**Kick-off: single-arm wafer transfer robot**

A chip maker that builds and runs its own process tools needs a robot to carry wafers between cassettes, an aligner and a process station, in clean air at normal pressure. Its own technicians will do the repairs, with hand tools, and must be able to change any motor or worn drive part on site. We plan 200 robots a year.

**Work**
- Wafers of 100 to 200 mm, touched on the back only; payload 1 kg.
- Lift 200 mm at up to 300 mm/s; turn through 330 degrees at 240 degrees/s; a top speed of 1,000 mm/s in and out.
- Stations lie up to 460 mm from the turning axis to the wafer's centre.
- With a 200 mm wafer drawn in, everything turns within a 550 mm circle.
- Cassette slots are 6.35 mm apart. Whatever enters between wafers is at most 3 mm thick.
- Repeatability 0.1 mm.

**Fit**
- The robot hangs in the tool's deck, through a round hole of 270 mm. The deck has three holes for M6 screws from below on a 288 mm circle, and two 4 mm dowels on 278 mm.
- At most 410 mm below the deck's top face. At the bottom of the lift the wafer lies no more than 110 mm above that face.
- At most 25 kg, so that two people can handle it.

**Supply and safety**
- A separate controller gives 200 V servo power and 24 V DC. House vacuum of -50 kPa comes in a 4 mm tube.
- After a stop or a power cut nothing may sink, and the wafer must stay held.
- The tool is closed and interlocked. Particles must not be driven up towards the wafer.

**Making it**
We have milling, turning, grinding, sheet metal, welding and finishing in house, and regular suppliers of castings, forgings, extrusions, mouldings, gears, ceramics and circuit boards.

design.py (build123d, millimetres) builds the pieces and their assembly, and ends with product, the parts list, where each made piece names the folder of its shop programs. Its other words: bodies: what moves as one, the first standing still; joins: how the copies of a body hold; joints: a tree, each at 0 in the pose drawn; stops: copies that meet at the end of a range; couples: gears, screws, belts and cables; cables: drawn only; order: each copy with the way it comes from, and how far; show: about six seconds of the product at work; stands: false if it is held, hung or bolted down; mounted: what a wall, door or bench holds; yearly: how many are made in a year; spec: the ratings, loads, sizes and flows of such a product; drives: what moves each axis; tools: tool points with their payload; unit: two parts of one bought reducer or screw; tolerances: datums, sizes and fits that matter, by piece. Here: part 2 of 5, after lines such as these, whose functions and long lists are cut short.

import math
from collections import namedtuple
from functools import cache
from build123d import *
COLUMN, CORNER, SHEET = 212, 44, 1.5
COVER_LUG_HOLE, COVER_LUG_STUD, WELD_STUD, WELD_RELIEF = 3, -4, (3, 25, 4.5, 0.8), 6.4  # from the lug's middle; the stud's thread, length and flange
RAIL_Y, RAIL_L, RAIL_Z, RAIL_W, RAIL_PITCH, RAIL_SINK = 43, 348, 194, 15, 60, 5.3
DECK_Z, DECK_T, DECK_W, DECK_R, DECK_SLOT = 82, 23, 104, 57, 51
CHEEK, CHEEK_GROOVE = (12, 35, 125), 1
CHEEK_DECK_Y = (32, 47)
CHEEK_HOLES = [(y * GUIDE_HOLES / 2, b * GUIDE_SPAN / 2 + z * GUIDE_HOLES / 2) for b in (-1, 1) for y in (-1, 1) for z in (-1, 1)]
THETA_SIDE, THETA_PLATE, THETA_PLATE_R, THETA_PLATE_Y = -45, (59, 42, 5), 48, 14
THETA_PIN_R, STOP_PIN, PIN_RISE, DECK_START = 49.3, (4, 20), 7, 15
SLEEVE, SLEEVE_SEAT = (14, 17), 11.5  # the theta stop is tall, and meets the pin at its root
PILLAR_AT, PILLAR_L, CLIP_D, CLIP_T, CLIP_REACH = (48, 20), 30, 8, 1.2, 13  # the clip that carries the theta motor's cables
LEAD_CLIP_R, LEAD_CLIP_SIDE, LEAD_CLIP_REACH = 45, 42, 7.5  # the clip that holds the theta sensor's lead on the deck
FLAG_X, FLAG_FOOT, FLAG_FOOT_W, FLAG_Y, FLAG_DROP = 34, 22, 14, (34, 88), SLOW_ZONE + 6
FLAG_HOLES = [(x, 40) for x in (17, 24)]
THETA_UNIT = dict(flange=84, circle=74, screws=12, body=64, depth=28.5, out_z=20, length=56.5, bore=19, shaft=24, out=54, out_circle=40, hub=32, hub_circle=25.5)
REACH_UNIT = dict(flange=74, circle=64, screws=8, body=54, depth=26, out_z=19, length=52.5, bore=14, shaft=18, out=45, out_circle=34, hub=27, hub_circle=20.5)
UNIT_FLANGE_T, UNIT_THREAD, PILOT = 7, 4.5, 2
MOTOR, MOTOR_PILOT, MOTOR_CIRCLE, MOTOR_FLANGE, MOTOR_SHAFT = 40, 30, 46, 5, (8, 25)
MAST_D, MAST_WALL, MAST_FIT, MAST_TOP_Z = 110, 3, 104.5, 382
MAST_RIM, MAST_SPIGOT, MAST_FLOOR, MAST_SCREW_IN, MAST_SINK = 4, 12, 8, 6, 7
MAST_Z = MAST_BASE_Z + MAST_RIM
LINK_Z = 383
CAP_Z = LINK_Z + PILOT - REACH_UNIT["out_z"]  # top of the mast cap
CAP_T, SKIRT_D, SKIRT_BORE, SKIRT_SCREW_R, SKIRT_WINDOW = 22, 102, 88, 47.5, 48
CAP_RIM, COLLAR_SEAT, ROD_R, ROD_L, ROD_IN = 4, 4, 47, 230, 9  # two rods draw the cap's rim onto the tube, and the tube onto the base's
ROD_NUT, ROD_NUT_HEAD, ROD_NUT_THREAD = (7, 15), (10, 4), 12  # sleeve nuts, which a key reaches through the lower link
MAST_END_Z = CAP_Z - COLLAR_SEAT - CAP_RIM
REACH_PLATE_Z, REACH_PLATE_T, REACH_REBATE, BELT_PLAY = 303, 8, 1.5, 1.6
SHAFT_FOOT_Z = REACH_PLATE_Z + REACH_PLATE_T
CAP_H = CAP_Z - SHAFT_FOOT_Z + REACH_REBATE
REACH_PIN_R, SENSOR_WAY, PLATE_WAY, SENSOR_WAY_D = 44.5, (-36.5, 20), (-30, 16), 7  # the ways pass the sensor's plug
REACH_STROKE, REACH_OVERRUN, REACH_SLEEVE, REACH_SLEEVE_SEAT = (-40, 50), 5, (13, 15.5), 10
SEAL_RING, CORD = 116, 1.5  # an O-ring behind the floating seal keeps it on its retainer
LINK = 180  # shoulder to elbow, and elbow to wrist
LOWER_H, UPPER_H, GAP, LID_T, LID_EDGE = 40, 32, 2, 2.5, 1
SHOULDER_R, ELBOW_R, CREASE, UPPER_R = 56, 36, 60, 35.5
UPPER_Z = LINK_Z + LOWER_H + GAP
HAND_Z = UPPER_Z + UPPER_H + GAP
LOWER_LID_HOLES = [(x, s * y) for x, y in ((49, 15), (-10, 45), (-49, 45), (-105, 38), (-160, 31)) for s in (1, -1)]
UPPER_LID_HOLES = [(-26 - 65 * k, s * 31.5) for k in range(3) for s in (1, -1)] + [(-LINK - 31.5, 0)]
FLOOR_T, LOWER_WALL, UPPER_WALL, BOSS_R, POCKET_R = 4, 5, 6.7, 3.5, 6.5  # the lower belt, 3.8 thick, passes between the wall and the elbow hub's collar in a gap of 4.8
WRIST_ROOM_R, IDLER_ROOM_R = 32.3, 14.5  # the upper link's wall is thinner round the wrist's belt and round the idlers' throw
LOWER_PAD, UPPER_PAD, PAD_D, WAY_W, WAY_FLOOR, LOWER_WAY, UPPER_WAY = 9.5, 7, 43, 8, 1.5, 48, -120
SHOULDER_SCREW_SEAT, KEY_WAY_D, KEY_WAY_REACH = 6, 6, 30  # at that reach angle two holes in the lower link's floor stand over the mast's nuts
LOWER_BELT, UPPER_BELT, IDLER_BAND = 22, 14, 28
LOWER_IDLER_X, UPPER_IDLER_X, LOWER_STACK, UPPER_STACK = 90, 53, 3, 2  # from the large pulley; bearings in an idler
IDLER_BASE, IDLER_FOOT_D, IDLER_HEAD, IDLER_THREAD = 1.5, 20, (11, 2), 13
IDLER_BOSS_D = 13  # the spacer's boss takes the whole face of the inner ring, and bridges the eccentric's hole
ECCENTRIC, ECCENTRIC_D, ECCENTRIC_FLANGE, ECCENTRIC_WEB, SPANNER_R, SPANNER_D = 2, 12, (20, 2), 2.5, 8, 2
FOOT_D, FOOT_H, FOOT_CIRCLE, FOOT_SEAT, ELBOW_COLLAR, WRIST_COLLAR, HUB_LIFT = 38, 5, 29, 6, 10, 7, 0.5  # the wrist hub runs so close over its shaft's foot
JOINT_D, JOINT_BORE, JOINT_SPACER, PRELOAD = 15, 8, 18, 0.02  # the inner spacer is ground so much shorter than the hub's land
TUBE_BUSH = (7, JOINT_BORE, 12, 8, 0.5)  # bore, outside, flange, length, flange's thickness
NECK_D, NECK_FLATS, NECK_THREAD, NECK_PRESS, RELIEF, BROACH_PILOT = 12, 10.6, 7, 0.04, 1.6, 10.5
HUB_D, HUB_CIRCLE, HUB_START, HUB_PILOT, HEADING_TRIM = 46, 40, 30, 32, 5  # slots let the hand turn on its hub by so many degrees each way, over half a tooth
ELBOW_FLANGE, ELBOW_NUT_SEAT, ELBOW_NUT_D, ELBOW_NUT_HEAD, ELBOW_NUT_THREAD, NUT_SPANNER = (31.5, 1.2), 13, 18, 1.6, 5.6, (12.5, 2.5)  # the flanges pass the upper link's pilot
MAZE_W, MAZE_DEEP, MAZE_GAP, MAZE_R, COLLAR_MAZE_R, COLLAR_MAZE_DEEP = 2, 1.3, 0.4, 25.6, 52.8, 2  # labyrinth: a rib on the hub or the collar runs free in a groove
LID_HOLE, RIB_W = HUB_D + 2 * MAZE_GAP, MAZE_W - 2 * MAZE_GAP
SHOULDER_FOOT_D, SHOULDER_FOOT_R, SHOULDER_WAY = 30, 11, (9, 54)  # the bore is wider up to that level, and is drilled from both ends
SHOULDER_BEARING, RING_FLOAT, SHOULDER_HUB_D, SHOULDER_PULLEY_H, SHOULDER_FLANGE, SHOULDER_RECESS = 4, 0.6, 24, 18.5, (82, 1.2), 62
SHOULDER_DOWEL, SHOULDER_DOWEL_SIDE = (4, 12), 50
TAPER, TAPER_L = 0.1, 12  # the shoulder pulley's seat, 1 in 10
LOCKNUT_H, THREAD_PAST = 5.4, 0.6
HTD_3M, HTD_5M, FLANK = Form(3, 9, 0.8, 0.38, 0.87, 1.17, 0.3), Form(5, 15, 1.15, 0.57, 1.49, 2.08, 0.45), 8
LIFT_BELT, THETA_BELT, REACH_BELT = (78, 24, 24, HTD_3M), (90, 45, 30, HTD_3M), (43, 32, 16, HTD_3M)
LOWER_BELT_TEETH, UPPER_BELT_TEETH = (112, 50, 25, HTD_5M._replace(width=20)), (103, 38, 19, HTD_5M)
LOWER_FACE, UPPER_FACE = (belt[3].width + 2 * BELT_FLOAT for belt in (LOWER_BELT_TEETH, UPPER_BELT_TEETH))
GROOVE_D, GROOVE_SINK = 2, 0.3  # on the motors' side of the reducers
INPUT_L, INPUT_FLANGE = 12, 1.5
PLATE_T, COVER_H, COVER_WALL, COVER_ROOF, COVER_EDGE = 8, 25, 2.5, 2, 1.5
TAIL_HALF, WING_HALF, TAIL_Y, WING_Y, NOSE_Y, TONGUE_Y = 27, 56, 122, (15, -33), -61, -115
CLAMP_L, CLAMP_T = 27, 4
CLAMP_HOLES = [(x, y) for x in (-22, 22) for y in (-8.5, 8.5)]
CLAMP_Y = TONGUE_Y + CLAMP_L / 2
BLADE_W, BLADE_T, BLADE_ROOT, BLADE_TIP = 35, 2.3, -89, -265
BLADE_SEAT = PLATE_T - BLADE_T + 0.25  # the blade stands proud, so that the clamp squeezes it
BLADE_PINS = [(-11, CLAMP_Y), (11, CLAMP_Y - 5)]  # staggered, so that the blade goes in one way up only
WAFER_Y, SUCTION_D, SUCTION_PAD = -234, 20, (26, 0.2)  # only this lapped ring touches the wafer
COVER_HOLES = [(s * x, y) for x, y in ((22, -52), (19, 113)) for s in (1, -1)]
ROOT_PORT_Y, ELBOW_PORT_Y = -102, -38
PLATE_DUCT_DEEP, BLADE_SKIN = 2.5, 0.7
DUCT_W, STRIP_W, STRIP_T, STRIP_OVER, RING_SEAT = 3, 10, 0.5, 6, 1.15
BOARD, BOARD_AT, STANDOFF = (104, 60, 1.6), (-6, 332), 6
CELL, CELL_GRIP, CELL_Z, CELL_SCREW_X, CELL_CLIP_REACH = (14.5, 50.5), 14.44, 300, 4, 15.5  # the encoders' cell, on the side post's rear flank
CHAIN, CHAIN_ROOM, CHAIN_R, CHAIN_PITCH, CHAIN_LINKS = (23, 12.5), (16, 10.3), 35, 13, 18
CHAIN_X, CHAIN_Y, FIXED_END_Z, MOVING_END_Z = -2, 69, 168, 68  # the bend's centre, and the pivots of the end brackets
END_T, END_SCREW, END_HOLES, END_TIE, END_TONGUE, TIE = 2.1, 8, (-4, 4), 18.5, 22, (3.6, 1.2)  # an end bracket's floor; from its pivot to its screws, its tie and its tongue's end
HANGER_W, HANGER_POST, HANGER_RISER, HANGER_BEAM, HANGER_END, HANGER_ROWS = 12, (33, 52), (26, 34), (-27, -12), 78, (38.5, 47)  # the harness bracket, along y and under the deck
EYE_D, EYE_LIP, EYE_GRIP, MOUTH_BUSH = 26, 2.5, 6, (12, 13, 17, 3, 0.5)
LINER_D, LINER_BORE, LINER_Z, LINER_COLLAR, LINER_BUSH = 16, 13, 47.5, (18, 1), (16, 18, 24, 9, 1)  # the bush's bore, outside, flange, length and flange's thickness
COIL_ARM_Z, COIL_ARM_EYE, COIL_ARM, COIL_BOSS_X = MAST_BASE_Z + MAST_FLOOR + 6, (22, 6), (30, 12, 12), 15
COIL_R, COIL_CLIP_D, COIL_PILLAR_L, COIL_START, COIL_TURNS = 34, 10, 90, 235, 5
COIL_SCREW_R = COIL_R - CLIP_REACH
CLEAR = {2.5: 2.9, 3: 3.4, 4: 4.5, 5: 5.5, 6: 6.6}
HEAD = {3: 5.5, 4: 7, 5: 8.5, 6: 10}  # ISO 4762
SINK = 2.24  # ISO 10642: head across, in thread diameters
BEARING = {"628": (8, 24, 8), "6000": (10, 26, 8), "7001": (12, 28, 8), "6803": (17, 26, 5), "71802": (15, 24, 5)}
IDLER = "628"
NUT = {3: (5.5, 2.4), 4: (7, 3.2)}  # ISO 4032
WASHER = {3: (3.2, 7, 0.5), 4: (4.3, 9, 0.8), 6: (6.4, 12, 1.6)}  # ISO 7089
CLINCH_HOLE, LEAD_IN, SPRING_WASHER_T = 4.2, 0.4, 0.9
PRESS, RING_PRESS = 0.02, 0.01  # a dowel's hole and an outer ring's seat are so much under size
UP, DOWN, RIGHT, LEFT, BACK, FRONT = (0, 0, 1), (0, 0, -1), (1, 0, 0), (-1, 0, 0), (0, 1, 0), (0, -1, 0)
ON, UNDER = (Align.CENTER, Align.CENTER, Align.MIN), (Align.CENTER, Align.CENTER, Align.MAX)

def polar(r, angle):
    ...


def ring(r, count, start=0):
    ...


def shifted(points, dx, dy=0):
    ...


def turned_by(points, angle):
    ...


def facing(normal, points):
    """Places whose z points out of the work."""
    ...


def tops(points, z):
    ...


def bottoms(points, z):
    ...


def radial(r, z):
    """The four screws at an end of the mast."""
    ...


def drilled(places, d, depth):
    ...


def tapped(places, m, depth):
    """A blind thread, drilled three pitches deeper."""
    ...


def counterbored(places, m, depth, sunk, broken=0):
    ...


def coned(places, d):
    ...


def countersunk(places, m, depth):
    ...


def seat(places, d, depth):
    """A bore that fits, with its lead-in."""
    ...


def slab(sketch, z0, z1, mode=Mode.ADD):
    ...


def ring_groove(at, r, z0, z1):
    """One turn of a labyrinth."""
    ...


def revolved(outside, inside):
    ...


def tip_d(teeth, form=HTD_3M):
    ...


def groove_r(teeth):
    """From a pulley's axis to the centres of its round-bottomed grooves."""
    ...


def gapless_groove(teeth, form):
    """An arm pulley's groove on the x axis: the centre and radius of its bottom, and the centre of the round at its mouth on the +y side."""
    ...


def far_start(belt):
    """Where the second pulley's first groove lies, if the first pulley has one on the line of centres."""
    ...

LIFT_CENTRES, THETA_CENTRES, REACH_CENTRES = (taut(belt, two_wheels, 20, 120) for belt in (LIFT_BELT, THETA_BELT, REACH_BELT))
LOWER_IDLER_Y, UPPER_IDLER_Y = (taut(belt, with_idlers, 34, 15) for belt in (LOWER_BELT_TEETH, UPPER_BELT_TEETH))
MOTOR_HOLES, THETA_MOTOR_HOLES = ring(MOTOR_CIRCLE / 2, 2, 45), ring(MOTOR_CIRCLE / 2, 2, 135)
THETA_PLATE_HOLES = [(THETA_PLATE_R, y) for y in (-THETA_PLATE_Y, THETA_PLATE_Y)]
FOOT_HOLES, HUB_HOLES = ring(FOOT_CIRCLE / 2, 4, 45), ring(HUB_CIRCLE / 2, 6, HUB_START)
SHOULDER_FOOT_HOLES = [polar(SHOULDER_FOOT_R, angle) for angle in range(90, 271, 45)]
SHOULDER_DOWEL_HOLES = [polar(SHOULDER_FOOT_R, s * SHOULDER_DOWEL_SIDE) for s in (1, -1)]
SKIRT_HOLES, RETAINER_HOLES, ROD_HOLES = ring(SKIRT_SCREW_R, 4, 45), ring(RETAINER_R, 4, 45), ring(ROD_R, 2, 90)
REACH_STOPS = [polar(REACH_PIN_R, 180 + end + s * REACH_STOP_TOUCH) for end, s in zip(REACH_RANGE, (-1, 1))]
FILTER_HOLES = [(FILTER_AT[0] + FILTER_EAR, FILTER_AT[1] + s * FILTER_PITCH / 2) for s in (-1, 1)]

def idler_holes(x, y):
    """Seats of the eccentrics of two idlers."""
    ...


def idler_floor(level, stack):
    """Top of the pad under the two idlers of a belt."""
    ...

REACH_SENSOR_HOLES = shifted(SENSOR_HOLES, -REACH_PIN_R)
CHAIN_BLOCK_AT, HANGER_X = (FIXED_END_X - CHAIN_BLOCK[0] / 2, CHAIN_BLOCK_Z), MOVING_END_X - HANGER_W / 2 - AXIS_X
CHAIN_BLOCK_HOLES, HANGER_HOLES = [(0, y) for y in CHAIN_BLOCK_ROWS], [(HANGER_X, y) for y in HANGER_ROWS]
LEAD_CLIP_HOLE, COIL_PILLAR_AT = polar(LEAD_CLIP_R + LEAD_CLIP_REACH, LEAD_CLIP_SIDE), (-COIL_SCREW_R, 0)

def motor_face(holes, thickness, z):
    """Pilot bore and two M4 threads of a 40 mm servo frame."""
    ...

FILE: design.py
def make_carriage_cheek():
    """Origin: the middle of the face on the guide blocks; x runs across the rail."""
    thick, wide, high = CHEEK
    with BuildPart() as cheek:
        Box(wide, high, thick, align=ON)
        with Locations((0, 0, thick)):
            Box(wide, DECK_T + 0.05, CHEEK_GROOVE, align=UNDER, mode=Mode.SUBTRACT)
        drilled(tops(CHEEK_HOLES, thick), CLEAR[4], thick)
        drilled(tops([(y - RAIL_Y, 0) for y in CHEEK_DECK_Y], thick), CLEAR[5], thick)
    return cheek.part


def make_theta_motor_plate():
    length, width, thick = THETA_PLATE
    with BuildPart() as plate:
        with BuildSketch():
            with Locations((width / 2 - length / 2, 0)):
                RectangleRounded(length, width, 4)
            with Locations(*shifted(THETA_PLATE_HOLES, -THETA_CENTRES)):
                SlotCenterToCenter(3, CLEAR[4], mode=Mode.SUBTRACT)  # sets the belt's tension
        extrude(amount=thick)
        motor_face(THETA_MOTOR_HOLES, thick, thick)
    return plate.part


def tooth_grooves(teeth, start, z0, z1):
    with BuildSketch() as grooves:
        with PolarLocations(groove_r(teeth) + GROOVE_SINK / 2, teeth, start):
            SlotCenterToCenter(GROOVE_SINK, GROOVE_D)
    slab(grooves.sketch, z0, z1, Mode.SUBTRACT)


def gapless_teeth(teeth, form, start, z0, z1):
    """Grooves that follow the belt's teeth: a round bottom, two flanks, and a round mouth."""
    (bottom, r, mouth), tip, out = gapless_groove(teeth, form), tip_d(teeth, form) / 2, Vector(polar(1, 90 + FLANK))
    foot, top, land = bottom + out * r, mouth - out * form.mouth_r, mouth.normalized() * tip
    with BuildSketch() as groove:
        with BuildLine():
            TangentArc(bottom - Vector(r, 0), foot, tangent=(0, 1))
            Line(foot, top)
            TangentArc(top, land, tangent=top - foot)
            Polyline(land, (tip + 1, land.Y), (tip + 1, 0))
            mirror(about=Plane.XZ)
        make_face()
    with BuildSketch() as grooves:
        with PolarLocations(0, teeth, start):
            add(groove.sketch)
    slab(grooves.sketch, z0, z1, Mode.SUBTRACT)


def input_steps(unit, teeth):
    return [-INPUT_L, (tip_d(teeth), -INPUT_FLANGE), (round(tip_d(teeth) + 3.5), PILOT)], [-INPUT_L, (unit["bore"], 0), (unit["hub"] + 0.02, PILOT)]


def input_pulley(unit, teeth):
    """Origin: the face on the reducer's input end."""
    with BuildPart() as pulley:
        revolved(*input_steps(unit, teeth))
        tooth_grooves(teeth, 180, -INPUT_L, -INPUT_FLANGE)
        drilled(tops(ring(unit["hub_circle"] / 2, 6), 0), CLEAR[3], INPUT_L)
    return pulley.part


def make_theta_pulley():
    return input_pulley(THETA_UNIT, THETA_BELT[1])


def make_reach_pulley():
    return input_pulley(REACH_UNIT, REACH_BELT[1])


SLEEVE_STEPS = [0, SLEEVE], [0, (CLEAR[5], SLEEVE_SEAT), (HEAD[5] + 0.5, SLEEVE[1])]


def make_theta_stop():
    with BuildPart() as sleeve:
        revolved(*SLEEVE_STEPS)
    return sleeve.part


def make_lift_flag():
    """Origin: the theta axis at the deck's underside."""
    with BuildPart() as flag:
        with BuildSketch(Plane.XZ.offset(-FLAG_Y[0])) as section:
            Polygon((FLAG_X - FLAG_FOOT, 0), (FLAG_X - FLAG_FOOT, -SHEET), (FLAG_X - SHEET, -SHEET), (FLAG_X - SHEET, -FLAG_DROP), (FLAG_X, -FLAG_DROP), (FLAG_X, 0), align=None)
            fillet(section.vertices().sort_by_distance((FLAG_X, 0, 0))[0], 2 * SHEET)
            fillet(section.vertices().sort_by_distance((FLAG_X - SHEET, -SHEET, 0))[0], SHEET)
        extrude(amount=FLAG_Y[1] - FLAG_Y[0], dir=BACK)
        with Locations((FLAG_X, FLAG_Y[0] + FLAG_FOOT_W, 0)):  # only the blade runs on to the sensors
            Box(FLAG_FOOT, FLAG_Y[1], 2 * SHEET, align=(Align.MAX, Align.MIN, Align.MAX), mode=Mode.SUBTRACT)
        drilled(tops(FLAG_HOLES, 0), CLEAR[3], SHEET)
    return flag.part


EYE_FOOT, EYE_TOP = LINER_Z - EYE_LIP - DECK_Z, LINER_Z + EYE_GRIP - DECK_Z
EYE_THREAD = facing(FRONT, [(0, -EYE_D / 2, EYE_TOP - EYE_GRIP / 2)])
HANGER_THREADS = facing(RIGHT, [(HANGER_X + HANGER_W / 2, CHAIN_Y + y, MOVING_END_Z - END_SCREW - DECK_Z) for y in END_HOLES])


def make_harness_bracket():
    """Holds the energy chain's moving end and, in an eye under the theta pulley, the cable tube. Origin: the theta axis at the deck's underside."""
    with BuildPart() as bracket:
        with BuildSketch() as foot:
            Circle(EYE_D / 2)
            with Locations((HANGER_X, 0)):
                Rectangle(HANGER_W, HANGER_RISER[1], align=(Align.CENTER, Align.MIN))
            fillet([v for v in foot.vertices() if 0 < v.Y < HANGER_RISER[0]], POCKET_R)
        slab(foot.sketch, EYE_FOOT, EYE_TOP)
        for (y0, y1), (z0, z1) in ((HANGER_RISER, (EYE_FOOT, HANGER_BEAM[1])), ((HANGER_RISER[0], HANGER_END), HANGER_BEAM), (HANGER_POST, (HANGER_BEAM[1], 0))):
            with Locations((HANGER_X, y0, z0)):
                Box(HANGER_W, y1 - y0, z1 - z0, align=(Align.CENTER, Align.MIN, Align.MIN))
        seat(tops([(0, 0)], EYE_TOP), LINER_D, EYE_GRIP)
        seat(bottoms([(0, 0)], EYE_FOOT), LINER_BORE, EYE_LIP)
        drilled(tops(HANGER_HOLES, 0), CLEAR[4], -HANGER_BEAM[0])
        drilled(HANGER_THREADS, 3, HANGER_W)
        drilled(EYE_THREAD, 3, EYE_D / 2)
    return bracket.part


ARM_SEAT = COIL_ARM_Z - LINER_Z
LINER_L = ARM_SEAT + COIL_ARM_EYE[1] + LINER_COLLAR[1]
LINER_STEPS = [0, (LINER_D - 0.05, ARM_SEAT - 1), (LINER_D - 0.05, LINER_D + 0.04, ARM_SEAT), (LINER_D + 0.04, LINER_L - LINER_COLLAR[1]), (LINER_COLLAR[0], LINER_L)], [0, (LINER_BORE, LINER_L)]


def make_cable_tube():
    """Keeps the mast's lines off the reducer's spinning bore. A bush in the mast base steadies its top."""
    with BuildPart() as tube:
        revolved(*LINER_STEPS)
    return tube.part


def make_coil_arm():
    """Pressed on the cable tube, it carries the clip at the coil's lower end."""
    length, width, height = COIL_ARM
    with BuildPart() as arm:
        with BuildSketch() as outline:
            Circle(COIL_ARM_EYE[0] / 2)
            Rectangle(length, width, align=(Align.MIN, Align.CENTER))
            fillet([v for v in outline.vertices() if 0 < v.X < COIL_BOSS_X], POCKET_R)
        extrude(amount=COIL_ARM_EYE[1])
        with Locations((COIL_BOSS_X, 0, 0)):
            Box(length - COIL_BOSS_X, width, height, align=(Align.MIN, Align.CENTER, Align.MIN))
        seat(tops([(0, 0)], COIL_ARM_EYE[1]), LINER_D, COIL_ARM_EYE[1])
        drilled(tops([(COIL_SCREW_R, 0)], height), 4, height)
    return arm.part


# ================================================================ Mast and reach drive
MAST_BASE_H = MAST_RIM + MAST_SPIGOT
MAST_BASE_STEPS = ([0, (MAST_D, MAST_RIM), (MAST_FIT - 0.06, MAST_BASE_H)],
                   [0, (THETA_UNIT["out"] + 0.02, PILOT), (THETA_UNIT["shaft"] + 3, PILOT + 1.6), (LINER_BUSH[1], MAST_FLOOR + 4), (SKIRT_BORE - 4, MAST_BASE_H)])
MAST_BASE_HOLES = ring(THETA_UNIT["out_circle"] / 2, THETA_UNIT["screws"])


def make_mast_base():
    with BuildPart() as base:
        revolved(*MAST_BASE_STEPS)
        counterbored(tops(MAST_BASE_HOLES, MAST_FLOOR + 4), 3, MAST_FLOOR + 4, 4)
        drilled(bottoms([(THETA_PIN_R, 0)], 0), STOP_PIN[0] - PRESS, MAST_BASE_H)
        tapped(tops(ROD_HOLES, MAST_BASE_H), 5, ROD_IN + 1)
        tapped(radial(MAST_FIT / 2, MAST_RIM + MAST_SCREW_IN), 3, 6.5)
    return base.part


MAST_L, CAP_SCREW_Z = MAST_END_Z - MAST_Z, (MAST_END_Z + CAP_Z - CAP_T) / 2
MAST_STEPS = [0, (MAST_D, MAST_L)], [0, (MAST_FIT, MAST_SPIGOT + 1), (MAST_D - 2 * MAST_WALL, CAP_Z - CAP_T - 1 - MAST_Z), (MAST_FIT, MAST_L)]
MAST_SCREW_R = MAST_D / 2 - 0.15  # keeps the heads under the round face


def make_mast_tube():
    with BuildPart() as tube:
        revolved(*MAST_STEPS)
        places = radial(MAST_D / 2, MAST_SCREW_IN) + radial(MAST_D / 2, CAP_SCREW_Z - MAST_Z)
        drilled(places, CLEAR[3], 2 * MAST_WALL)
        coned(places, MAST_SINK)
    return tube.part


CAP_STEPS = ([-CAP_H, (SKIRT_D, -CAP_T), (MAST_FIT - 0.06, MAST_END_Z - CAP_Z), (MAST_D, -COLLAR_SEAT), (MAST_FIT + 0.06, 0)],
             [-CAP_H, (SKIRT_BORE, -CAP_T), (REACH_UNIT["body"] + 0.02, 0)])
CAP_UNIT_HOLES = ring(REACH_UNIT["circle"] / 2, REACH_UNIT["screws"])


def make_mast_cap():
    """Its rim sits on the tube's turned end. Through the four windows of its skirt the reach belt is guided, seen and plucked."""
    with BuildPart() as cap:
        revolved(*CAP_STEPS)
        with Locations((0, 0, -CAP_T)):
            with PolarLocations(0, 2, 0, 180):
                Box(MAST_D, SKIRT_WINDOW, CAP_H, align=UNDER, mode=Mode.SUBTRACT)
        tapped(tops(CAP_UNIT_HOLES + REACH_SENSOR_HOLES, 0) + bottoms(SKIRT_HOLES, -CAP_H) + radial(MAST_FIT / 2, CAP_SCREW_Z - CAP_Z), 3, 6.5)
        tapped(tops(REACH_STOPS, 0), 5, 11.5)
        drilled(tops(ROD_HOLES, 0), ROD_NUT[0] + 0.5, CAP_T)
        drilled(tops([SENSOR_WAY], 0), SENSOR_WAY_D, CAP_T)
    return cap.part


COLLAR_Z = CAP_Z - COLLAR_SEAT
COLLAR_TOP = LINK_Z + COLLAR_MAZE_DEEP - MAZE_GAP - COLLAR_Z
COLLAR_STEPS = [0, (MAST_D, MAST_TOP_Z - COLLAR_Z), (2 * COLLAR_MAZE_R + RIB_W, COLLAR_TOP)], [0, (MAST_FIT, COLLAR_TOP)]


def make_mast_collar():
    """Carries the mast's wall on up to the lower link, in whose groove its rib runs."""
    with BuildPart() as collar:
        revolved(*COLLAR_STEPS)
    return collar.part


REACH_SLEEVE_STEPS = [0, REACH_SLEEVE], [0, (CLEAR[5], REACH_SLEEVE_SEAT), (HEAD[5] + 0.5, REACH_SLEEVE[1])]


def make_reach_stop():
    with BuildPart() as sleeve:
        revolved(*REACH_SLEEVE_STEPS)
    return sleeve.part


def make_reach_motor_plate():
    with BuildPart() as plate:
        Cylinder(SKIRT_D / 2, REACH_PLATE_T - REACH_REBATE, align=ON)
        Cylinder(SKIRT_BORE / 2 - 0.03, REACH_PLATE_T, align=ON)
        drilled(tops([(REACH_CENTRES, 0)], REACH_PLATE_T), MOTOR_PILOT + BELT_PLAY, REACH_PLATE_T)  # this play, and M3 screws in the motor's M4 holes, set the belt's tension
        drilled(tops(shifted(MOTOR_HOLES, REACH_CENTRES), REACH_PLATE_T), 3, REACH_PLATE_T)
        seat(tops([(0, 0)], REACH_PLATE_T), NECK_D, REACH_PLATE_T)
        drilled(tops(SKIRT_HOLES + SHOULDER_FOOT_HOLES, REACH_PLATE_T), CLEAR[3], REACH_PLATE_T)
        drilled(tops(SHOULDER_DOWEL_HOLES, REACH_PLATE_T), SHOULDER_DOWEL[0] - PRESS, REACH_PLATE_T)
        drilled(tops(ROD_HOLES, REACH_PLATE_T), CLEAR[5], REACH_PLATE_T)
        drilled(tops([PLATE_WAY], REACH_PLATE_T), SENSOR_WAY_D, REACH_PLATE_T)
        drilled(tops([COIL_PILLAR_AT], REACH_PLATE_T), 4, REACH_PLATE_T)
    return plate.part


SHOULDER_PULLEY_Z, SHOULDER_W, STEM_D = LINK_Z + SHOULDER_BEARING, BEARING["6803"][2], REACH_UNIT["bore"] - 0.6
SHOULDER_NECK = SHOULDER_PULLEY_Z + SHOULDER_W + TAPER_L - SHAFT_FOOT_Z  # the taper's small end, above the shaft's foot
SHOULDER_END = SHOULDER_NECK + NECK_THREAD + 1
SHOULDER_SHAFT_STEPS = ([-REACH_PLATE_T, (NECK_D - 0.03, 0), (SHOULDER_FOOT_D, FOOT_H), (STEM_D, SHOULDER_NECK - (STEM_D - NECK_D) / TAPER), (STEM_D, NECK_D, SHOULDER_NECK), (NECK_D, SHOULDER_END)],
                        [-REACH_PLATE_T, SHOULDER_WAY, (SHOULDER_WAY[0], JOINT_BORE, SHOULDER_WAY[1] + 0.18), (JOINT_BORE, SHOULDER_END)])


def make_shoulder_shaft():
    """Stands still in the mast and holds the shoulder pulley on a taper. Two dowels in its foot take theta's 34 N m, with 1550 N each. Origin: the underside of its foot."""
    with BuildPart() as shaft:
        revolved(*SHOULDER_SHAFT_STEPS)
        drilled(tops(SHOULDER_FOOT_HOLES, FOOT_H), 3, FOOT_H)
        drilled(tops(SHOULDER_DOWEL_HOLES, FOOT_H), SHOULDER_DOWEL[0] - PRESS, FOOT_H)
    return shaft.part


# ================================================================ Links; origin on the shoulder or wrist axis, with the elbow at -x
def lower_outline(inset=0):
    r0, r1 = SHOULDER_R - inset, ELBOW_R - inset
    lean = math.degrees(math.atan2(SHOULDER_R, LINK - CREASE) + math.acos(ELBOW_R / math.hypot(SHOULDER_R, LINK - CREASE)))
    (tx, ty), crease = polar(r1, lean), -CREASE + inset * math.tan(math.radians(lean - 90) / 2)
    with BuildSketch() as outline:
        with BuildLine():
            Polyline((0, r0), (crease, r0), (tx - LINK, ty))
            ThreePointArc((tx - LINK, ty), (-LINK - r1, 0), (tx - LINK, -ty))
            Polyline((tx - LINK, -ty), (crease, -r0), (0, -r0))
            ThreePointArc((0, -r0), (r0, 0), (0, r0))
        make_face()
    return outline.sketch


def upper_outline(inset=0):
    with BuildSketch() as outline:
        with Locations((-LINK / 2, 0)):
            SlotCenterToCenter(LINK, 2 * (UPPER_R - inset))
    return outline.sketch


def lower_pocket():
    """The lower link's room, with a boss blended into the wall at each lid screw."""
    with BuildSketch() as pocket:
        add(lower_outline(LOWER_WALL))
        for x, y in LOWER_LID_HOLES:
            outward = 90 * math.copysign(1, y) if -LINK < x < 0 else math.degrees(math.atan2(y, x + LINK * (x < 0)))
            with Locations(Location((x, y, 0), outward) * Pos(10, 0)):
                SlotCenterToCenter(20, 2 * BOSS_R, mode=Mode.SUBTRACT)
        offset(amount=-POCKET_R)
        offset(amount=POCKET_R)
    return pocket.sketch


def bays(room, *bands):
    """What is left of a link's room between raised bands, each from one x to another."""
    with BuildSketch() as left:
        add(room)
        for x0, x1 in bands:
            with Locations(((x0 + x1) / 2, 0)):
                Rectangle(x1 - x0, 2 * SHOULDER_R, mode=Mode.SUBTRACT)
        offset(amount=-POCKET_R)
        offset(amount=POCKET_R)
    return left.sketch


def upper_pocket():
    """The upper link's room, widened for the belt round the wrist and for the idlers."""
    with BuildSketch() as pocket:
        add(upper_outline(UPPER_WALL))
        Circle(WRIST_ROOM_R)
        with Locations(*UPPER_IDLER_HOLES):
            Circle(IDLER_ROOM_R)
    return pocket.sketch


LOWER_IDLER_HOLES, UPPER_IDLER_HOLES = idler_holes(LOWER_IDLER_X, LOWER_IDLER_Y), idler_holes(UPPER_IDLER_X, UPPER_IDLER_Y)
LOWER_IDLER_PAD, UPPER_IDLER_PAD = ((holes[0][0] - IDLER_BAND / 2, holes[0][0] + IDLER_BAND / 2) for holes in (LOWER_IDLER_HOLES, UPPER_IDLER_HOLES))
ELBOW_PAD = (-LINK - ELBOW_R, PAD_D / 2 - LINK)


def shaft_seat(x, height, way):
    """Seat of a joint shaft's foot, screwed from below, with the groove in which the vacuum tube leaves its bore and passes under the belt."""
    seat(tops([(x, 0)], height), FOOT_D, height - FOOT_SEAT)
    with BuildSketch() as groove:
        with Locations((x + way / 2, 0)):
            SlotCenterToCenter(abs(way), WAY_W)
    slab(groove.sketch, WAY_FLOOR, height, Mode.SUBTRACT)
    countersunk(bottoms(shifted(FOOT_HOLES, x), 0), 3, height)

def eccentric_seats(holes, floor):
    """The idlers are set from under the link, with the lid and the rest of the arm in place."""
    drilled(bottoms(holes, 0), ECCENTRIC_FLANGE[0] + 0.2, floor - ECCENTRIC_WEB)
    drilled(tops(holes, floor), ECCENTRIC_D, floor)


def shoulder_pad():
    """Round the reducer's screws, and out to the pin that meets the stops."""
    with BuildSketch() as pad:
        Circle(REACH_UNIT["out"] / 2 + 3)
        with Locations((-REACH_PIN_R / 2, 0)):
            SlotCenterToCenter(REACH_PIN_R, 3 * STOP_PIN[0])
        offset(amount=POCKET_R)
        offset(amount=-POCKET_R)
    return pad.sketch


LOWER_IDLER_FLOOR, UPPER_IDLER_FLOOR = idler_floor(LOWER_BELT, LOWER_STACK), idler_floor(UPPER_BELT, UPPER_STACK)
LINK_UNIT_HOLES, KEY_WAYS = ring(REACH_UNIT["out_circle"] / 2, REACH_UNIT["screws"]), turned_by(ROD_HOLES, -KEY_WAY_REACH)


def make_lower_link():
    height = LOWER_H - LID_T
    with BuildPart() as link:
        slab(lower_outline(), 0, height)
        # Room, pads and seats
        room = lower_pocket()
        slab(room, LOWER_PAD, height, Mode.SUBTRACT)
        slab(bays(room, ELBOW_PAD), LOWER_IDLER_FLOOR, height, Mode.SUBTRACT)
        slab(bays(room, LOWER_IDLER_PAD, ELBOW_PAD), FLOOR_T, height, Mode.SUBTRACT)
        slab(shoulder_pad(), 0, LOWER_PAD)
        seat(bottoms([(0, 0)], 0), REACH_UNIT["out"], PILOT)
        seat(tops([(0, 0)], LOWER_PAD), BEARING["6803"][1], LOWER_PAD - SHOULDER_BEARING + RING_FLOAT)  # the outer ring floats, and leaves the link's height to the reducer
        drilled(tops([(0, 0)], LOWER_PAD), SHOULDER_HUB_D, LOWER_PAD)
        drilled(tops(LINK_UNIT_HOLES, LOWER_PAD), CLEAR[3], LOWER_PAD)
        drilled(tops(LINK_UNIT_HOLES, LOWER_PAD), KEY_WAY_D, LOWER_PAD - SHOULDER_SCREW_SEAT)
        drilled(bottoms(KEY_WAYS, 0), KEY_WAY_D, FLOOR_T)
        drilled(bottoms([(-REACH_PIN_R, 0)], 0), STOP_PIN[0] - PRESS, LOWER_PAD)
        ring_groove((0, 0), COLLAR_MAZE_R, 0, COLLAR_MAZE_DEEP)
        shaft_seat(-LINK, LOWER_PAD, LOWER_WAY)
        eccentric_seats(LOWER_IDLER_HOLES, LOWER_IDLER_FLOOR)
        tapped(tops(LOWER_LID_HOLES, height), 2.5, 6.5)
    return link.part


def make_upper_link():
    height = UPPER_H - LID_T
    with BuildPart() as link:
        slab(upper_outline(), 0, height)
        # Room, pads and seats
        room = upper_pocket()
        slab(room, UPPER_IDLER_FLOOR, height, Mode.SUBTRACT)
        slab(bays(room, UPPER_IDLER_PAD), FLOOR_T, height, Mode.SUBTRACT)
        Cylinder(PAD_D / 2, UPPER_PAD, align=ON)
        seat(bottoms([(-LINK, 0)], 0), HUB_PILOT, FLOOR_T)
        countersunk(tops(shifted(HUB_HOLES, -LINK), FLOOR_T), 3, FLOOR_T)
        shaft_seat(0, UPPER_PAD, UPPER_WAY)
        eccentric_seats(UPPER_IDLER_HOLES, UPPER_IDLER_FLOOR)
        tapped(tops(UPPER_LID_HOLES, height), 2.5, 6.5)
    return link.part


def lid(outline, holes, hub_x):
    with BuildPart() as plate:
        slab(outline, 0, LID_T)
        fillet(plate.faces().sort_by(Axis.Z)[-1].edges(), LID_EDGE)
        countersunk(tops(holes, LID_T), 2.5, LID_T)
        drilled(tops([(hub_x, 0)], LID_T), LID_HOLE, LID_T)
        ring_groove((hub_x, 0), MAZE_R, 0, MAZE_DEEP)
    return plate.part


def make_lower_lid():
    return lid(lower_outline(), LOWER_LID_HOLES, -LINK)


def make_upper_lid():
    return lid(upper_outline(), UPPER_LID_HOLES, 0)


# ================================================================ Elbow and wrist joints
JOINT_W = BEARING["71802"][2]
JOINT_H = 2 * JOINT_W + JOINT_SPACER  # over both bearings
ELBOW_FOOT_Z, WRIST_FOOT_Z = LINK_Z + FOOT_SEAT, UPPER_Z + FOOT_SEAT
ELBOW_HUB_Z, WRIST_HUB_Z = ELBOW_FOOT_Z + ELBOW_COLLAR, WRIST_FOOT_Z + WRIST_COLLAR
ELBOW_PULLEY_H = UPPER_Z + UPPER_BELT + UPPER_FACE / 2 - ELBOW_HUB_Z - JOINT_H
ELBOW_NECK, WRIST_NECK = (collar + JOINT_H - 0.5 for collar in (ELBOW_COLLAR, WRIST_COLLAR))


def joint_shaft_steps(collar, neck, extra, *relief):
    end = collar + JOINT_H + extra + LOCKNUT_H + THREAD_PAST
    return [0, (FOOT_D - 0.04, FOOT_H), (17.5, collar), (JOINT_D, neck), *relief, (NECK_D, end)], [0, (18, JOINT_BORE, FOOT_H), (JOINT_BORE, end)]


ELBOW_SHAFT_STEPS, WRIST_SHAFT_STEPS = joint_shaft_steps(ELBOW_COLLAR, ELBOW_NECK, ELBOW_NUT_SEAT), joint_shaft_steps(WRIST_COLLAR, WRIST_NECK, 0, (NECK_FLATS, WRIST_NECK + RELIEF))
ELBOW_END, WRIST_END = ELBOW_SHAFT_STEPS[0][-1][-1], WRIST_SHAFT_STEPS[0][-1][-1]


def make_elbow_shaft():
    with BuildPart() as shaft:
        revolved(*ELBOW_SHAFT_STEPS)
        with Locations(*[(0, s * (NECK_FLATS / 2 + 1), ELBOW_NECK) for s in (-1, 1)]):  # two flats carry the pulley's torque
            Box(NECK_D, 2, ELBOW_END - ELBOW_NECK, align=ON, mode=Mode.SUBTRACT)
        drilled(tops(FOOT_HOLES, FOOT_H), 3, FOOT_H)
    return shaft.part


def make_wrist_shaft():
    with BuildPart() as shaft:
        revolved(*WRIST_SHAFT_STEPS)
        drilled(tops(FOOT_HOLES, FOOT_H), 3, FOOT_H)
    return shaft.part


def joint_spacer_steps(stock=0):
    length = JOINT_SPACER - PRELOAD + stock
    return [0, (17.8, length)], [0, (JOINT_D + 0.1, length)]


def make_joint_spacer():
    """The locknut draws the inner rings of the two angular-contact bearings onto it, back to back, and so preloads them."""
    with BuildPart() as spacer:
        revolved(*joint_spacer_steps())
    return spacer.part


HUB_BORES = [(BEARING["71802"][1] + 1.5, 0), (BEARING["71802"][1] - RING_PRESS, JOINT_W), (21, JOINT_H - JOINT_W), (BEARING["71802"][1] - RING_PRESS, JOINT_H)]
ELBOW_HUB_FACE, WRIST_HUB_FACE = UPPER_Z - ELBOW_HUB_Z, HAND_Z - WRIST_HUB_Z
RIB_D, RIB_DROP = 2 * MAZE_R + RIB_W, GAP + LID_T - MAZE_DEEP + MAZE_GAP  # a hub's rib ends so far under its face
TROUGH_R = (HUB_D + MAZE_W) / 2
ELBOW_RIM = LINK_Z + LOWER_BELT - LOWER_FACE / 2 - ELBOW_HUB_Z
ELBOW_HUB_STEPS = ([ELBOW_RIM, (tip_d(LOWER_BELT_TEETH[2], HTD_5M), ELBOW_RIM + LOWER_FACE), (RIB_D, ELBOW_HUB_FACE - RIB_DROP), (HUB_D, ELBOW_HUB_FACE), (HUB_PILOT - 0.03, JOINT_H)],
                   [ELBOW_RIM, *HUB_BORES])
WRIST_RIM = UPPER_Z + UPPER_BELT - UPPER_FACE / 2 - WRIST_HUB_Z
WRIST_HUB_STEPS = ([WRIST_RIM, (tip_d(UPPER_BELT_TEETH[1], HTD_5M), WRIST_RIM + UPPER_FACE), (RIB_D, WRIST_HUB_FACE - RIB_DROP), (HUB_D, WRIST_HUB_FACE), (HUB_PILOT - 0.03, JOINT_H)],
                   [WRIST_RIM, (PAD_D + 2, FOOT_H + HUB_LIFT - WRIST_COLLAR), *HUB_BORES])
ELBOW_HUB_START, ELBOW_PULLEY_START = 180 + far_start(LOWER_BELT_TEETH), 180 + far_start(UPPER_BELT_TEETH)


def trough(face):
    """Inside a hub's rib, for the lip of the lid."""
    ring_groove((0, 0), TROUGH_R, face - RIB_DROP - MAZE_DEEP, face - RIB_DROP)


def make_elbow_hub():
    """The lower belt's small pulley, which carries the upper link."""
    with BuildPart() as hub:
        revolved(*ELBOW_HUB_STEPS)
        gapless_teeth(LOWER_BELT_TEETH[2], HTD_5M, ELBOW_HUB_START, ELBOW_RIM, ELBOW_RIM + LOWER_FACE)
        trough(ELBOW_HUB_FACE)
        tapped(tops(HUB_HOLES, ELBOW_HUB_FACE), 3, 6.8)
    return hub.part


def make_wrist_hub():
    """The upper belt's large pulley, which carries the hand. All above its teeth is smaller than their roots, so that the belt slides down onto them."""
    with BuildPart() as hub:
        revolved(*WRIST_HUB_STEPS)
        gapless_teeth(UPPER_BELT_TEETH[1], HTD_5M, 0, WRIST_RIM, WRIST_RIM + UPPER_FACE)
        trough(WRIST_HUB_FACE)
        tapped(tops(HUB_HOLES, WRIST_HUB_FACE), 3, 9.5)
    return hub.part


SHOULDER_RIM = LOWER_BELT + LOWER_FACE / 2 - SHOULDER_BEARING
SHOULDER_TIP_D, CONE_D = tip_d(LOWER_BELT_TEETH[1], HTD_5M), NECK_D - NECK_PRESS
SHOULDER_PULLEY_STEPS = ([0, (BEARING["6803"][0] + RING_PRESS, SHOULDER_W), (19.6, SHOULDER_RIM - LOWER_FACE - SHOULDER_FLANGE[1]), (SHOULDER_FLANGE[0], SHOULDER_RIM - LOWER_FACE), (SHOULDER_TIP_D, SHOULDER_RIM)],
                         [0, (STEM_D + 0.6, SHOULDER_W), (CONE_D + TAPER * TAPER_L, CONE_D, SHOULDER_W + TAPER_L), (NECK_D + 0.6, SHOULDER_PULLEY_H), (SHOULDER_RECESS, SHOULDER_RIM)])
ELBOW_TEETH_FOOT = ELBOW_PULLEY_H - UPPER_FACE
ELBOW_PULLEY_STEPS = ([0, (17.8, ELBOW_TEETH_FOOT - ELBOW_FLANGE[1]), (ELBOW_FLANGE[0], ELBOW_TEETH_FOOT), (tip_d(UPPER_BELT_TEETH[2], HTD_5M), ELBOW_PULLEY_H)],
                      [0, (BROACH_PILOT, ELBOW_NUT_SEAT), (ELBOW_NUT_D + 0.5, ELBOW_PULLEY_H)])
ELBOW_NUT_NECK = ELBOW_PULLEY_H - ELBOW_NUT_SEAT + 0.2
ELBOW_NUT_H, NUT_SPANNER_HOLES = ELBOW_NUT_NECK + ELBOW_NUT_HEAD, ring(NUT_SPANNER[0], 4)


def elbow_nut_steps(bore=NECK_D):
    return [0, (ELBOW_NUT_D, ELBOW_NUT_NECK), (ELBOW_FLANGE[0], ELBOW_NUT_H)], [0, (bore, ELBOW_NUT_THREAD), (TUBE_BUSH[2] + 1, ELBOW_NUT_H)]


def make_shoulder_pulley():
    """Phased with the arm in its jig, then drawn up the shaft's taper with 8 kN, which holds 38 N m without play. Its journal carries the shoulder bearing."""
    with BuildPart() as pulley:
        revolved(*SHOULDER_PULLEY_STEPS)
        gapless_teeth(LOWER_BELT_TEETH[1], HTD_5M, 0, SHOULDER_RIM - LOWER_FACE, SHOULDER_RIM)
        drilled(tops(LINK_UNIT_HOLES, SHOULDER_PULLEY_H), KEY_WAY_D, SHOULDER_PULLEY_H)  # the link's screws pass here, with the arm folded
    return pulley.part


def make_elbow_pulley():
    """The upper belt's small pulley, held to the lower link by the elbow shaft, on whose flats it is pressed."""
    with BuildPart() as pulley:
        revolved(*ELBOW_PULLEY_STEPS)
        gapless_teeth(UPPER_BELT_TEETH[2], HTD_5M, ELBOW_PULLEY_START, ELBOW_TEETH_FOOT, ELBOW_PULLEY_H)
        with BuildSketch() as bore:
            Circle((NECK_D - NECK_PRESS) / 2)
            Rectangle(2 * NECK_D, NECK_FLATS - NECK_PRESS, mode=Mode.INTERSECT)
        slab(bore.sketch, 0, ELBOW_NUT_SEAT, Mode.SUBTRACT)
    return pulley.part


def make_elbow_nut():
    """M12 x 1, turned by a pin spanner. It preloads the elbow's bearings through the pulley, and its head is the belt's upper flange."""
    with BuildPart() as nut:
        revolved(*elbow_nut_steps())
        drilled(tops(NUT_SPANNER_HOLES, ELBOW_NUT_H), NUT_SPANNER[1], ELBOW_NUT_HEAD)
    return nut.part


def idler_post_steps(stack):
    bore, _, width = BEARING[IDLER]
    top = IDLER_BASE + stack * width + IDLER_HEAD[1]
    return [0.5, (bore - 0.02, top - IDLER_HEAD[1]), (IDLER_HEAD[0], top)], [0.5, (0, top)]


def idler_post(stack):
    """An M4 screw from below draws its head onto the inner rings of a stack of bearings, and these onto the spacer. Origin: the top of the link's pad."""
    with BuildPart() as post:
        revolved(*idler_post_steps(stack))
        tapped(bottoms([(0, 0)], 0.5), 4, IDLER_THREAD)
    return post.part


def make_idler_post():
    return idler_post(UPPER_STACK)


def make_lower_idler_post():
    return idler_post(LOWER_STACK)


IDLER_SPACER_STEPS = [0, (IDLER_FOOT_D, IDLER_BASE - 0.5), (IDLER_BOSS_D, IDLER_BASE)], [0, (BEARING[IDLER][0] + 0.05, IDLER_BASE)]
ECCENTRIC_STEPS = [-ECCENTRIC_FLANGE[1], (ECCENTRIC_FLANGE[0], 0), (ECCENTRIC_D - 0.05, ECCENTRIC_WEB - 0.3)], [-ECCENTRIC_FLANGE[1], (0, ECCENTRIC_WEB - 0.3)]
SPANNER_HOLES = ring(SPANNER_R, 2, 90)


def make_idler_spacer():
    with BuildPart() as spacer:
        revolved(*IDLER_SPACER_STEPS)
    return spacer.part


def make_idler_eccentric():
    """Turned by a pin spanner, it moves the idler's screw across the link. Together the two idlers give the upper belt 1.5 of slack or 3.1 of stretch, the lower 1.1 or 2.9."""
    with BuildPart() as eccentric:
        revolved(*ECCENTRIC_STEPS)
        countersunk(bottoms([(ECCENTRIC, 0)], -ECCENTRIC_FLANGE[1]), 4, ECCENTRIC_FLANGE[1] + ECCENTRIC_WEB)
        drilled(tops(SPANNER_HOLES, 0), SPANNER_D, ECCENTRIC_FLANGE[1])
    return eccentric.part


# ================================================================ Hand; origin on the wrist axis, the blade points to -y
def tee(half, outer=COVER_EDGE, inner=3.2):
    """A symmetric outline from the corners of its right half, front to back."""
    corners = half + [(-x, y) for x, y in half[::-1]]
    hollow = [b for a, b, c in zip(corners[-1:] + corners, corners, corners[1:] + corners[:1]) if (b[0] - a[0]) * (c[1] - b[1]) < (b[1] - a[1]) * (c[0] - b[0])]
    with BuildSketch() as outline:
        Polygon(*corners, align=None)
        for points, radius in ((hollow, inner), ([p for p in corners if p not in hollow], outer)):
            fillet([v for v in outline.vertices() if any(math.dist((v.X, v.Y), p) < 1e-4 for p in points)], radius)
    return outline.sketch


WINGS = [(TAIL_HALF, NOSE_Y), (WING_HALF, WING_Y[1]), (WING_HALF, WING_Y[0])]
TAIL_IN, TAIL_END = TAIL_HALF - COVER_WALL, TAIL_Y - COVER_WALL
CORNER_R = 2  # upright edges of the hand
PLATE_DUCT, BLADE_DUCT = (ROOT_PORT_Y, ELBOW_PORT_Y), (WAFER_Y, ROOT_PORT_Y)


def along_y(span, width, over=0):
    with BuildSketch() as slot:
        with Locations((0, sum(span) / 2)):
            SlotOverall(span[1] - span[0] + 2 * (over or width / 2), width, rotation=90)
    return slot.sketch


def duct(span, depth):
    """A vacuum channel in the underside, with the rebate of the strip that closes it."""
    slab(along_y(span, STRIP_W, STRIP_OVER), 0, STRIP_T, Mode.SUBTRACT)
    slab(along_y(span, DUCT_W), 0, depth, Mode.SUBTRACT)


def make_wrist_plate():
    with BuildPart() as plate:
        slab(tee([(TAIL_HALF, TONGUE_Y), *WINGS, (TAIL_IN - 0.1, WING_Y[0]), (TAIL_IN - 0.1, TAIL_END - 0.1)], CORNER_R), 0, PLATE_T)
        with BuildSketch() as recess:
            with Locations((0, BLADE_ROOT)):
                RectangleRounded(BLADE_W + 0.1, 2 * CLAMP_L, 3.2, align=(Align.CENTER, Align.MAX))
        slab(recess.sketch, BLADE_SEAT, PLATE_T, Mode.SUBTRACT)
        drilled(tops(shifted(CLAMP_HOLES, 0, CLAMP_Y), PLATE_T), 3, PLATE_T)
        # Under the cover and underneath
        seat(bottoms([(0, 0)], 0), HUB_PILOT, PLATE_T)
        with BuildSketch() as slots:
            with PolarLocations(0, len(HUB_HOLES), HUB_START):
                SlotArc(CenterArc((0, 0), HUB_CIRCLE / 2, -HEADING_TRIM, 2 * HEADING_TRIM, mode=Mode.PRIVATE), CLEAR[3])
        slab(slots.sketch, 0, PLATE_T, Mode.SUBTRACT)
        countersunk(bottoms(COVER_HOLES, 0), 3, PLATE_T)
        drilled(tops(FILTER_HOLES, PLATE_T), 3, PLATE_T)
        drilled(tops(BLADE_PINS, PLATE_T), 3 - PRESS, PLATE_T)
        duct(PLATE_DUCT, PLATE_DUCT_DEEP)
        drilled(tops([(0, ELBOW_PORT_Y)], PLATE_T), 5, PLATE_T)
        drilled(tops([(0, ROOT_PORT_Y)], PLATE_T), 2.5, PLATE_T)
        drilled(tops([(0, ROOT_PORT_Y)], BLADE_SEAT), 7, RING_SEAT)
    return plate.part


def make_wrist_cover():
    """Origin on the wrist plate's top; the tail's skirt reaches down round the plate."""
    outline = tee([*WINGS, (TAIL_HALF, WING_Y[0]), (TAIL_HALF, TAIL_Y)], CORNER_R)
    with BuildPart() as cover:
        slab(outline, -PLATE_T, COVER_H)
        fillet(cover.faces().sort_by(Axis.Z)[-1].edges(), COVER_EDGE)
        with BuildSketch() as rebate:
            with Locations((0, WING_Y[0] + 3.4)):
                Rectangle(3 * WING_HALF, 2 * WING_HALF, align=(Align.CENTER, Align.MAX))
            with Locations((0, TAIL_END)):
                RectangleRounded(2 * TAIL_IN, TAIL_Y, CORNER_R, align=(Align.CENTER, Align.MAX))
        slab(rebate.sketch, -PLATE_T, 0, Mode.SUBTRACT)
        with BuildSketch() as room:
            add(outline)
            offset(amount=-COVER_WALL)
            with Locations(*[(x + math.copysign(5, x), y + math.copysign(5, y)) for x, y in COVER_HOLES]):
                RectangleRounded(19, 19, 4.5, mode=Mode.SUBTRACT)
            offset(amount=-5.5)
            offset(amount=5.5)
        slab(room.sketch, 0, COVER_H - COVER_ROOF, Mode.SUBTRACT)
        tapped(bottoms(COVER_HOLES, 0), 3, 9.5)
    return cover.part


def make_blade_clamp():
    with BuildPart() as clamp:
        with BuildSketch():
            RectangleRounded(2 * TAIL_HALF, CLAMP_L, CORNER_R)
        extrude(amount=CLAMP_T)
        countersunk(tops(CLAMP_HOLES, CLAMP_T), 3, CLAMP_T)
    return clamp.part


def make_blade():
    """Of alumina, bought from a maker of ceramic blades, who bonds it in layers round its duct and laps it."""
    with BuildPart() as blade:
        with BuildSketch():
            with Locations((0, BLADE_ROOT)):
                RectangleRounded(BLADE_W, BLADE_W, 3.5, align=(Align.CENTER, Align.MAX))
            add(along_y((BLADE_TIP + BLADE_W / 2, BLADE_ROOT - BLADE_W / 2 - 1), BLADE_W))
        extrude(amount=BLADE_T)
        # Duct, ports and suction pad
        with Locations((0, WAFER_Y, BLADE_T)):
            Cylinder(SUCTION_PAD[0] / 2, SUCTION_PAD[1], align=ON)
            Cylinder(SUCTION_D / 2, SUCTION_PAD[1], align=ON, mode=Mode.SUBTRACT)
        slab(along_y(BLADE_DUCT, DUCT_W), BLADE_SKIN, BLADE_T - BLADE_SKIN, Mode.SUBTRACT)
        drilled(tops([(0, WAFER_Y)], BLADE_T) + bottoms([(0, ROOT_PORT_Y)], 0), 2.5, BLADE_SKIN)
        drilled(tops(BLADE_PINS, BLADE_T), 3.1, BLADE_T)
    return blade.part


def make_plate_strip():
    with BuildPart() as strip:
        slab(along_y(PLATE_DUCT, STRIP_W - 0.4, STRIP_OVER - 0.2), 0, STRIP_T)
    return strip.part


# ================================================================ Standard parts
def socket(across, top, depth):
    with BuildSketch() as key:
        RegularPolygon(across / 2, 6, major_radius=False)
    slab(key.sketch, top - depth, top, Mode.SUBTRACT)


@cache
def make_screw(standard, m, length):
    with BuildPart() as screw:
        Cylinder(m / 2, length, align=UNDER)
        chamfer(screw.edges().filter_by(GeomType.CIRCLE).sort_by(Axis.Z)[0], 0.1 * m)
        if standard == "ISO4762":
            Cylinder(HEAD[m] / 2, m, align=ON)
            chamfer(screw.edges().filter_by(GeomType.CIRCLE).sort_by(Axis.Z)[-1], 0.08 * m)
            socket(max(m - 1, 2.5), m, 0.55 * m)
        elif standard == "ISO7380":
            with BuildSketch(Plane.XZ):
                with BuildLine():
                    Polyline((0.45 * m, 0.55 * m), (0, 0.55 * m), (0, 0), (0.95 * m, 0), (0.95 * m, 0.08 * m))
                    RadiusArc((0.95 * m, 0.08 * m), (0.45 * m, 0.55 * m), -m)
                make_face()
            revolve()
            socket(2 * m / 3, 0.55 * m, 0.35 * m)
        elif standard == "ISO10642":
            Cone(m / 2, SINK * m / 2, (SINK - 1) * m / 2, align=UNDER)
            socket(m - 1, 0, 0.4 * m)
        else:
            socket(m / 2, 0, 0.4 * m)
    return screw.part


def sleeve(bore, outside, height, edge=0):
    with BuildPart() as part:
        Cylinder(outside / 2, height, align=ON)
        if edge:
            chamfer(part.edges().filter_by(GeomType.CIRCLE), edge)
        if bore:
            drilled(tops([(0, 0)], height), bore, height)
    return part.part


@cache
def make_washer(m):
    return sleeve(*WASHER[m])


@cache
def make_dowel(d, length):
    return sleeve(0, d, length, 0.1 * d)


@cache
def make_inner_ring(number):
    bore, outside, width = BEARING[number]
    return sleeve(bore, bore + 0.32 * (outside - bore), width)


@cache
def make_outer_ring(number):
    bore, outside, width = BEARING[number]
    return sleeve(bore + 0.32 * (outside - bore) + 0.4, outside, width, 0.3)


def make_spring_washer():
    """DIN 127 B for M4, pressed flat."""
    return sleeve(4.1, 7.6, SPRING_WASHER_T)


def make_locknut():
    """Bearing nut M12 x 1 with a spring ring that grips the thread; its narrow face bears on z = 0."""
    with BuildPart() as nut:
        revolved([0, (17, 22, 1.5), (22, LOCKNUT_H)], [0, (NECK_D, LOCKNUT_H)])
        with PolarLocations(11, 4):
            Box(4, 3, LOCKNUT_H, align=ON, mode=Mode.SUBTRACT)
    return nut.part


@cache
def make_nut(m):
    across, high = NUT[m]
    with BuildPart() as nut:
        with BuildSketch():
            RegularPolygon(across / 2, 6, major_radius=False)
        extrude(amount=high)
        Hole(m / 2)
    return nut.part


def make_rod():
    with BuildPart() as rod:
        Cylinder(2.5, ROD_L, align=UNDER)
        chamfer(rod.edges().filter_by(GeomType.CIRCLE).sort_by(Axis.Z)[0], 0.6)
    return rod.part


def make_rod_nut():
    """Sleeve nut with a hexagon socket. Origin: the head's underside."""
    low, top = -ROD_NUT[1], ROD_NUT_HEAD[1]
    with BuildPart() as nut:
        revolved([low, (ROD_NUT[0], 0), ROD_NUT_HEAD], [low, (5, low + ROD_NUT_THREAD), (0, top)])
        socket(4, top, 3)
    return nut.part


def make_earth_stud():
    with BuildPart() as stud:
        Cylinder(2, 8, align=ON)
        chamfer(stud.edges().filter_by(GeomType.CIRCLE).sort_by(Axis.Z)[-1], 0.45)
    return stud.part


def make_weld_stud():
    m, length, flange, thick = WELD_STUD
    with BuildPart() as stud:
        revolved([0, (flange, thick), (m, length)], [0, (0, length)])
    return stud.part


def flanged_bush(bore, outside, flange, length, thick):
    """Origin: the flange's underside."""
    with BuildPart() as bush:
        revolved([thick - length, (outside, 0), (flange, thick)], [thick - length, (bore, 0), (bore, bore + 2 * thick, thick)])
    return bush.part


def make_tube_bush():
    """Lines the end of a joint's shaft, where the vacuum tube turns against it."""
    return flanged_bush(*TUBE_BUSH)


def make_mouth_bush():
    """Keeps the mast's lines off the edges where they enter and leave the cable tube."""
    return flanged_bush(*MOUTH_BUSH)


def make_mast_bush():
    return flanged_bush(*LINER_BUSH)


END_SCREWS = facing(RIGHT, [(END_T, y, -END_SCREW) for y in END_HOLES])


def make_cable_tie():
    """Drawn tight round a tongue of the energy chain and the lines that lie on it."""
    across = (CHAIN[1] - END_T, CHAIN_ROOM[0])
    with BuildPart() as tie:
        with BuildSketch():
            RectangleRounded(across[0] + 2 * TIE[1], across[1] + 2 * TIE[1], TIE[1])
            with Locations((across[0] / 2, 0)):
                Rectangle(4, 6, align=(Align.MIN, Align.CENTER))
            Rectangle(*across, mode=Mode.SUBTRACT)
        extrude(amount=TIE[0] / 2, both=True)
    return tie.part


def make_chain_end():
    """An end bracket of the energy chain, with its tie tongue. Origin: the face that it is screwed to, level with its pivot."""
    (wide, high), room = CHAIN, CHAIN_ROOM[0]
    with BuildPart() as end:
        with BuildSketch(Plane.XZ):
            with Locations((high / 2, 0)):
                Circle(high / 2)
                Rectangle(high, CHAIN_PITCH, align=(Align.CENTER, Align.MAX))
        extrude(amount=wide / 2, both=True)
        Box(high, room, 2 * CHAIN_PITCH, align=(Align.MIN, Align.CENTER, Align.CENTER), mode=Mode.SUBTRACT)
        Box(END_T, room, END_TONGUE, align=(Align.MIN, Align.CENTER, Align.MAX))
        countersunk(END_SCREWS, 3, END_T)
    return end.part


def make_circlip():
    """DIN 471 10 x 1."""
    with BuildPart() as clip:
        with BuildSketch():
            with Locations((0, 0.4)):
                Circle(6.2)
            with Locations((0, -3)):
                Rectangle(8.4, 4.5, align=(Align.CENTER, Align.MAX))
            Circle(4.8, mode=Mode.SUBTRACT)
            Rectangle(2.4, 9, align=(Align.CENTER, Align.MAX), mode=Mode.SUBTRACT)
            with Locations((-2.7, -6), (2.7, -6)):
                Circle(0.75, mode=Mode.SUBTRACT)
        extrude(amount=1)
    return clip.part


def make_clinch_nut():
    with BuildPart() as nut:
        Cylinder(3.15, 1.5, align=ON)
        Cylinder(CLINCH_HOLE / 2, 0.9, align=UNDER)
        Hole(1.5)
    return nut.part


JACK_POST, SHORT_PILLAR, LONG_PILLAR, COIL_PILLAR = (3, 4.8, 5, 6, 3.5), (3, STANDOFF, 5.5, 6, 4.5), (4, PILLAR_L, 7, 8, 8), (4, COIL_PILLAR_L, 7, 8, 8)


def make_standoff(m, length, across, stud, depth):
    with BuildPart() as standoff:
        with BuildSketch():
            RegularPolygon(across / 2, 6, major_radius=False)
        extrude(amount=length)
        Cylinder(m / 2, stud, align=UNDER)
        drilled(tops([(0, 0)], length), m, depth)
    return standoff.part


def p_clip(d, reach):
    """P-clip, closed. What it holds runs along y over the origin."""
    with BuildPart() as clip:
        with BuildSketch(Plane.XZ):
            Rectangle(reach + 5, 2 * CLIP_T, align=(Align.MIN, Align.MIN))
            with Locations((0, d / 2 + CLIP_T)):
                Circle(d / 2 + CLIP_T)
                Circle(d / 2, mode=Mode.SUBTRACT)
        extrude(amount=5, both=True)
        drilled(tops([(reach, 0)], 2 * CLIP_T), 4.4, 2 * CLIP_T)
    return clip.part


def make_cable_clip():
    return p_clip(CLIP_D, CLIP_REACH)


def make_coil_clip():
    return p_clip(COIL_CLIP_D, CLIP_REACH)


def make_lead_clip():
    return p_clip(2.5, LEAD_CLIP_REACH)


def make_cell_clip():
    return p_clip(CELL_GRIP, CELL_CLIP_REACH)


def make_encoder_cell():
    return sleeve(0, *CELL, 0.5)


def make_o_ring(bore):
    with BuildPart() as o_ring:
        Torus((bore + CORD) / 2, CORD / 2)
    return o_ring.part
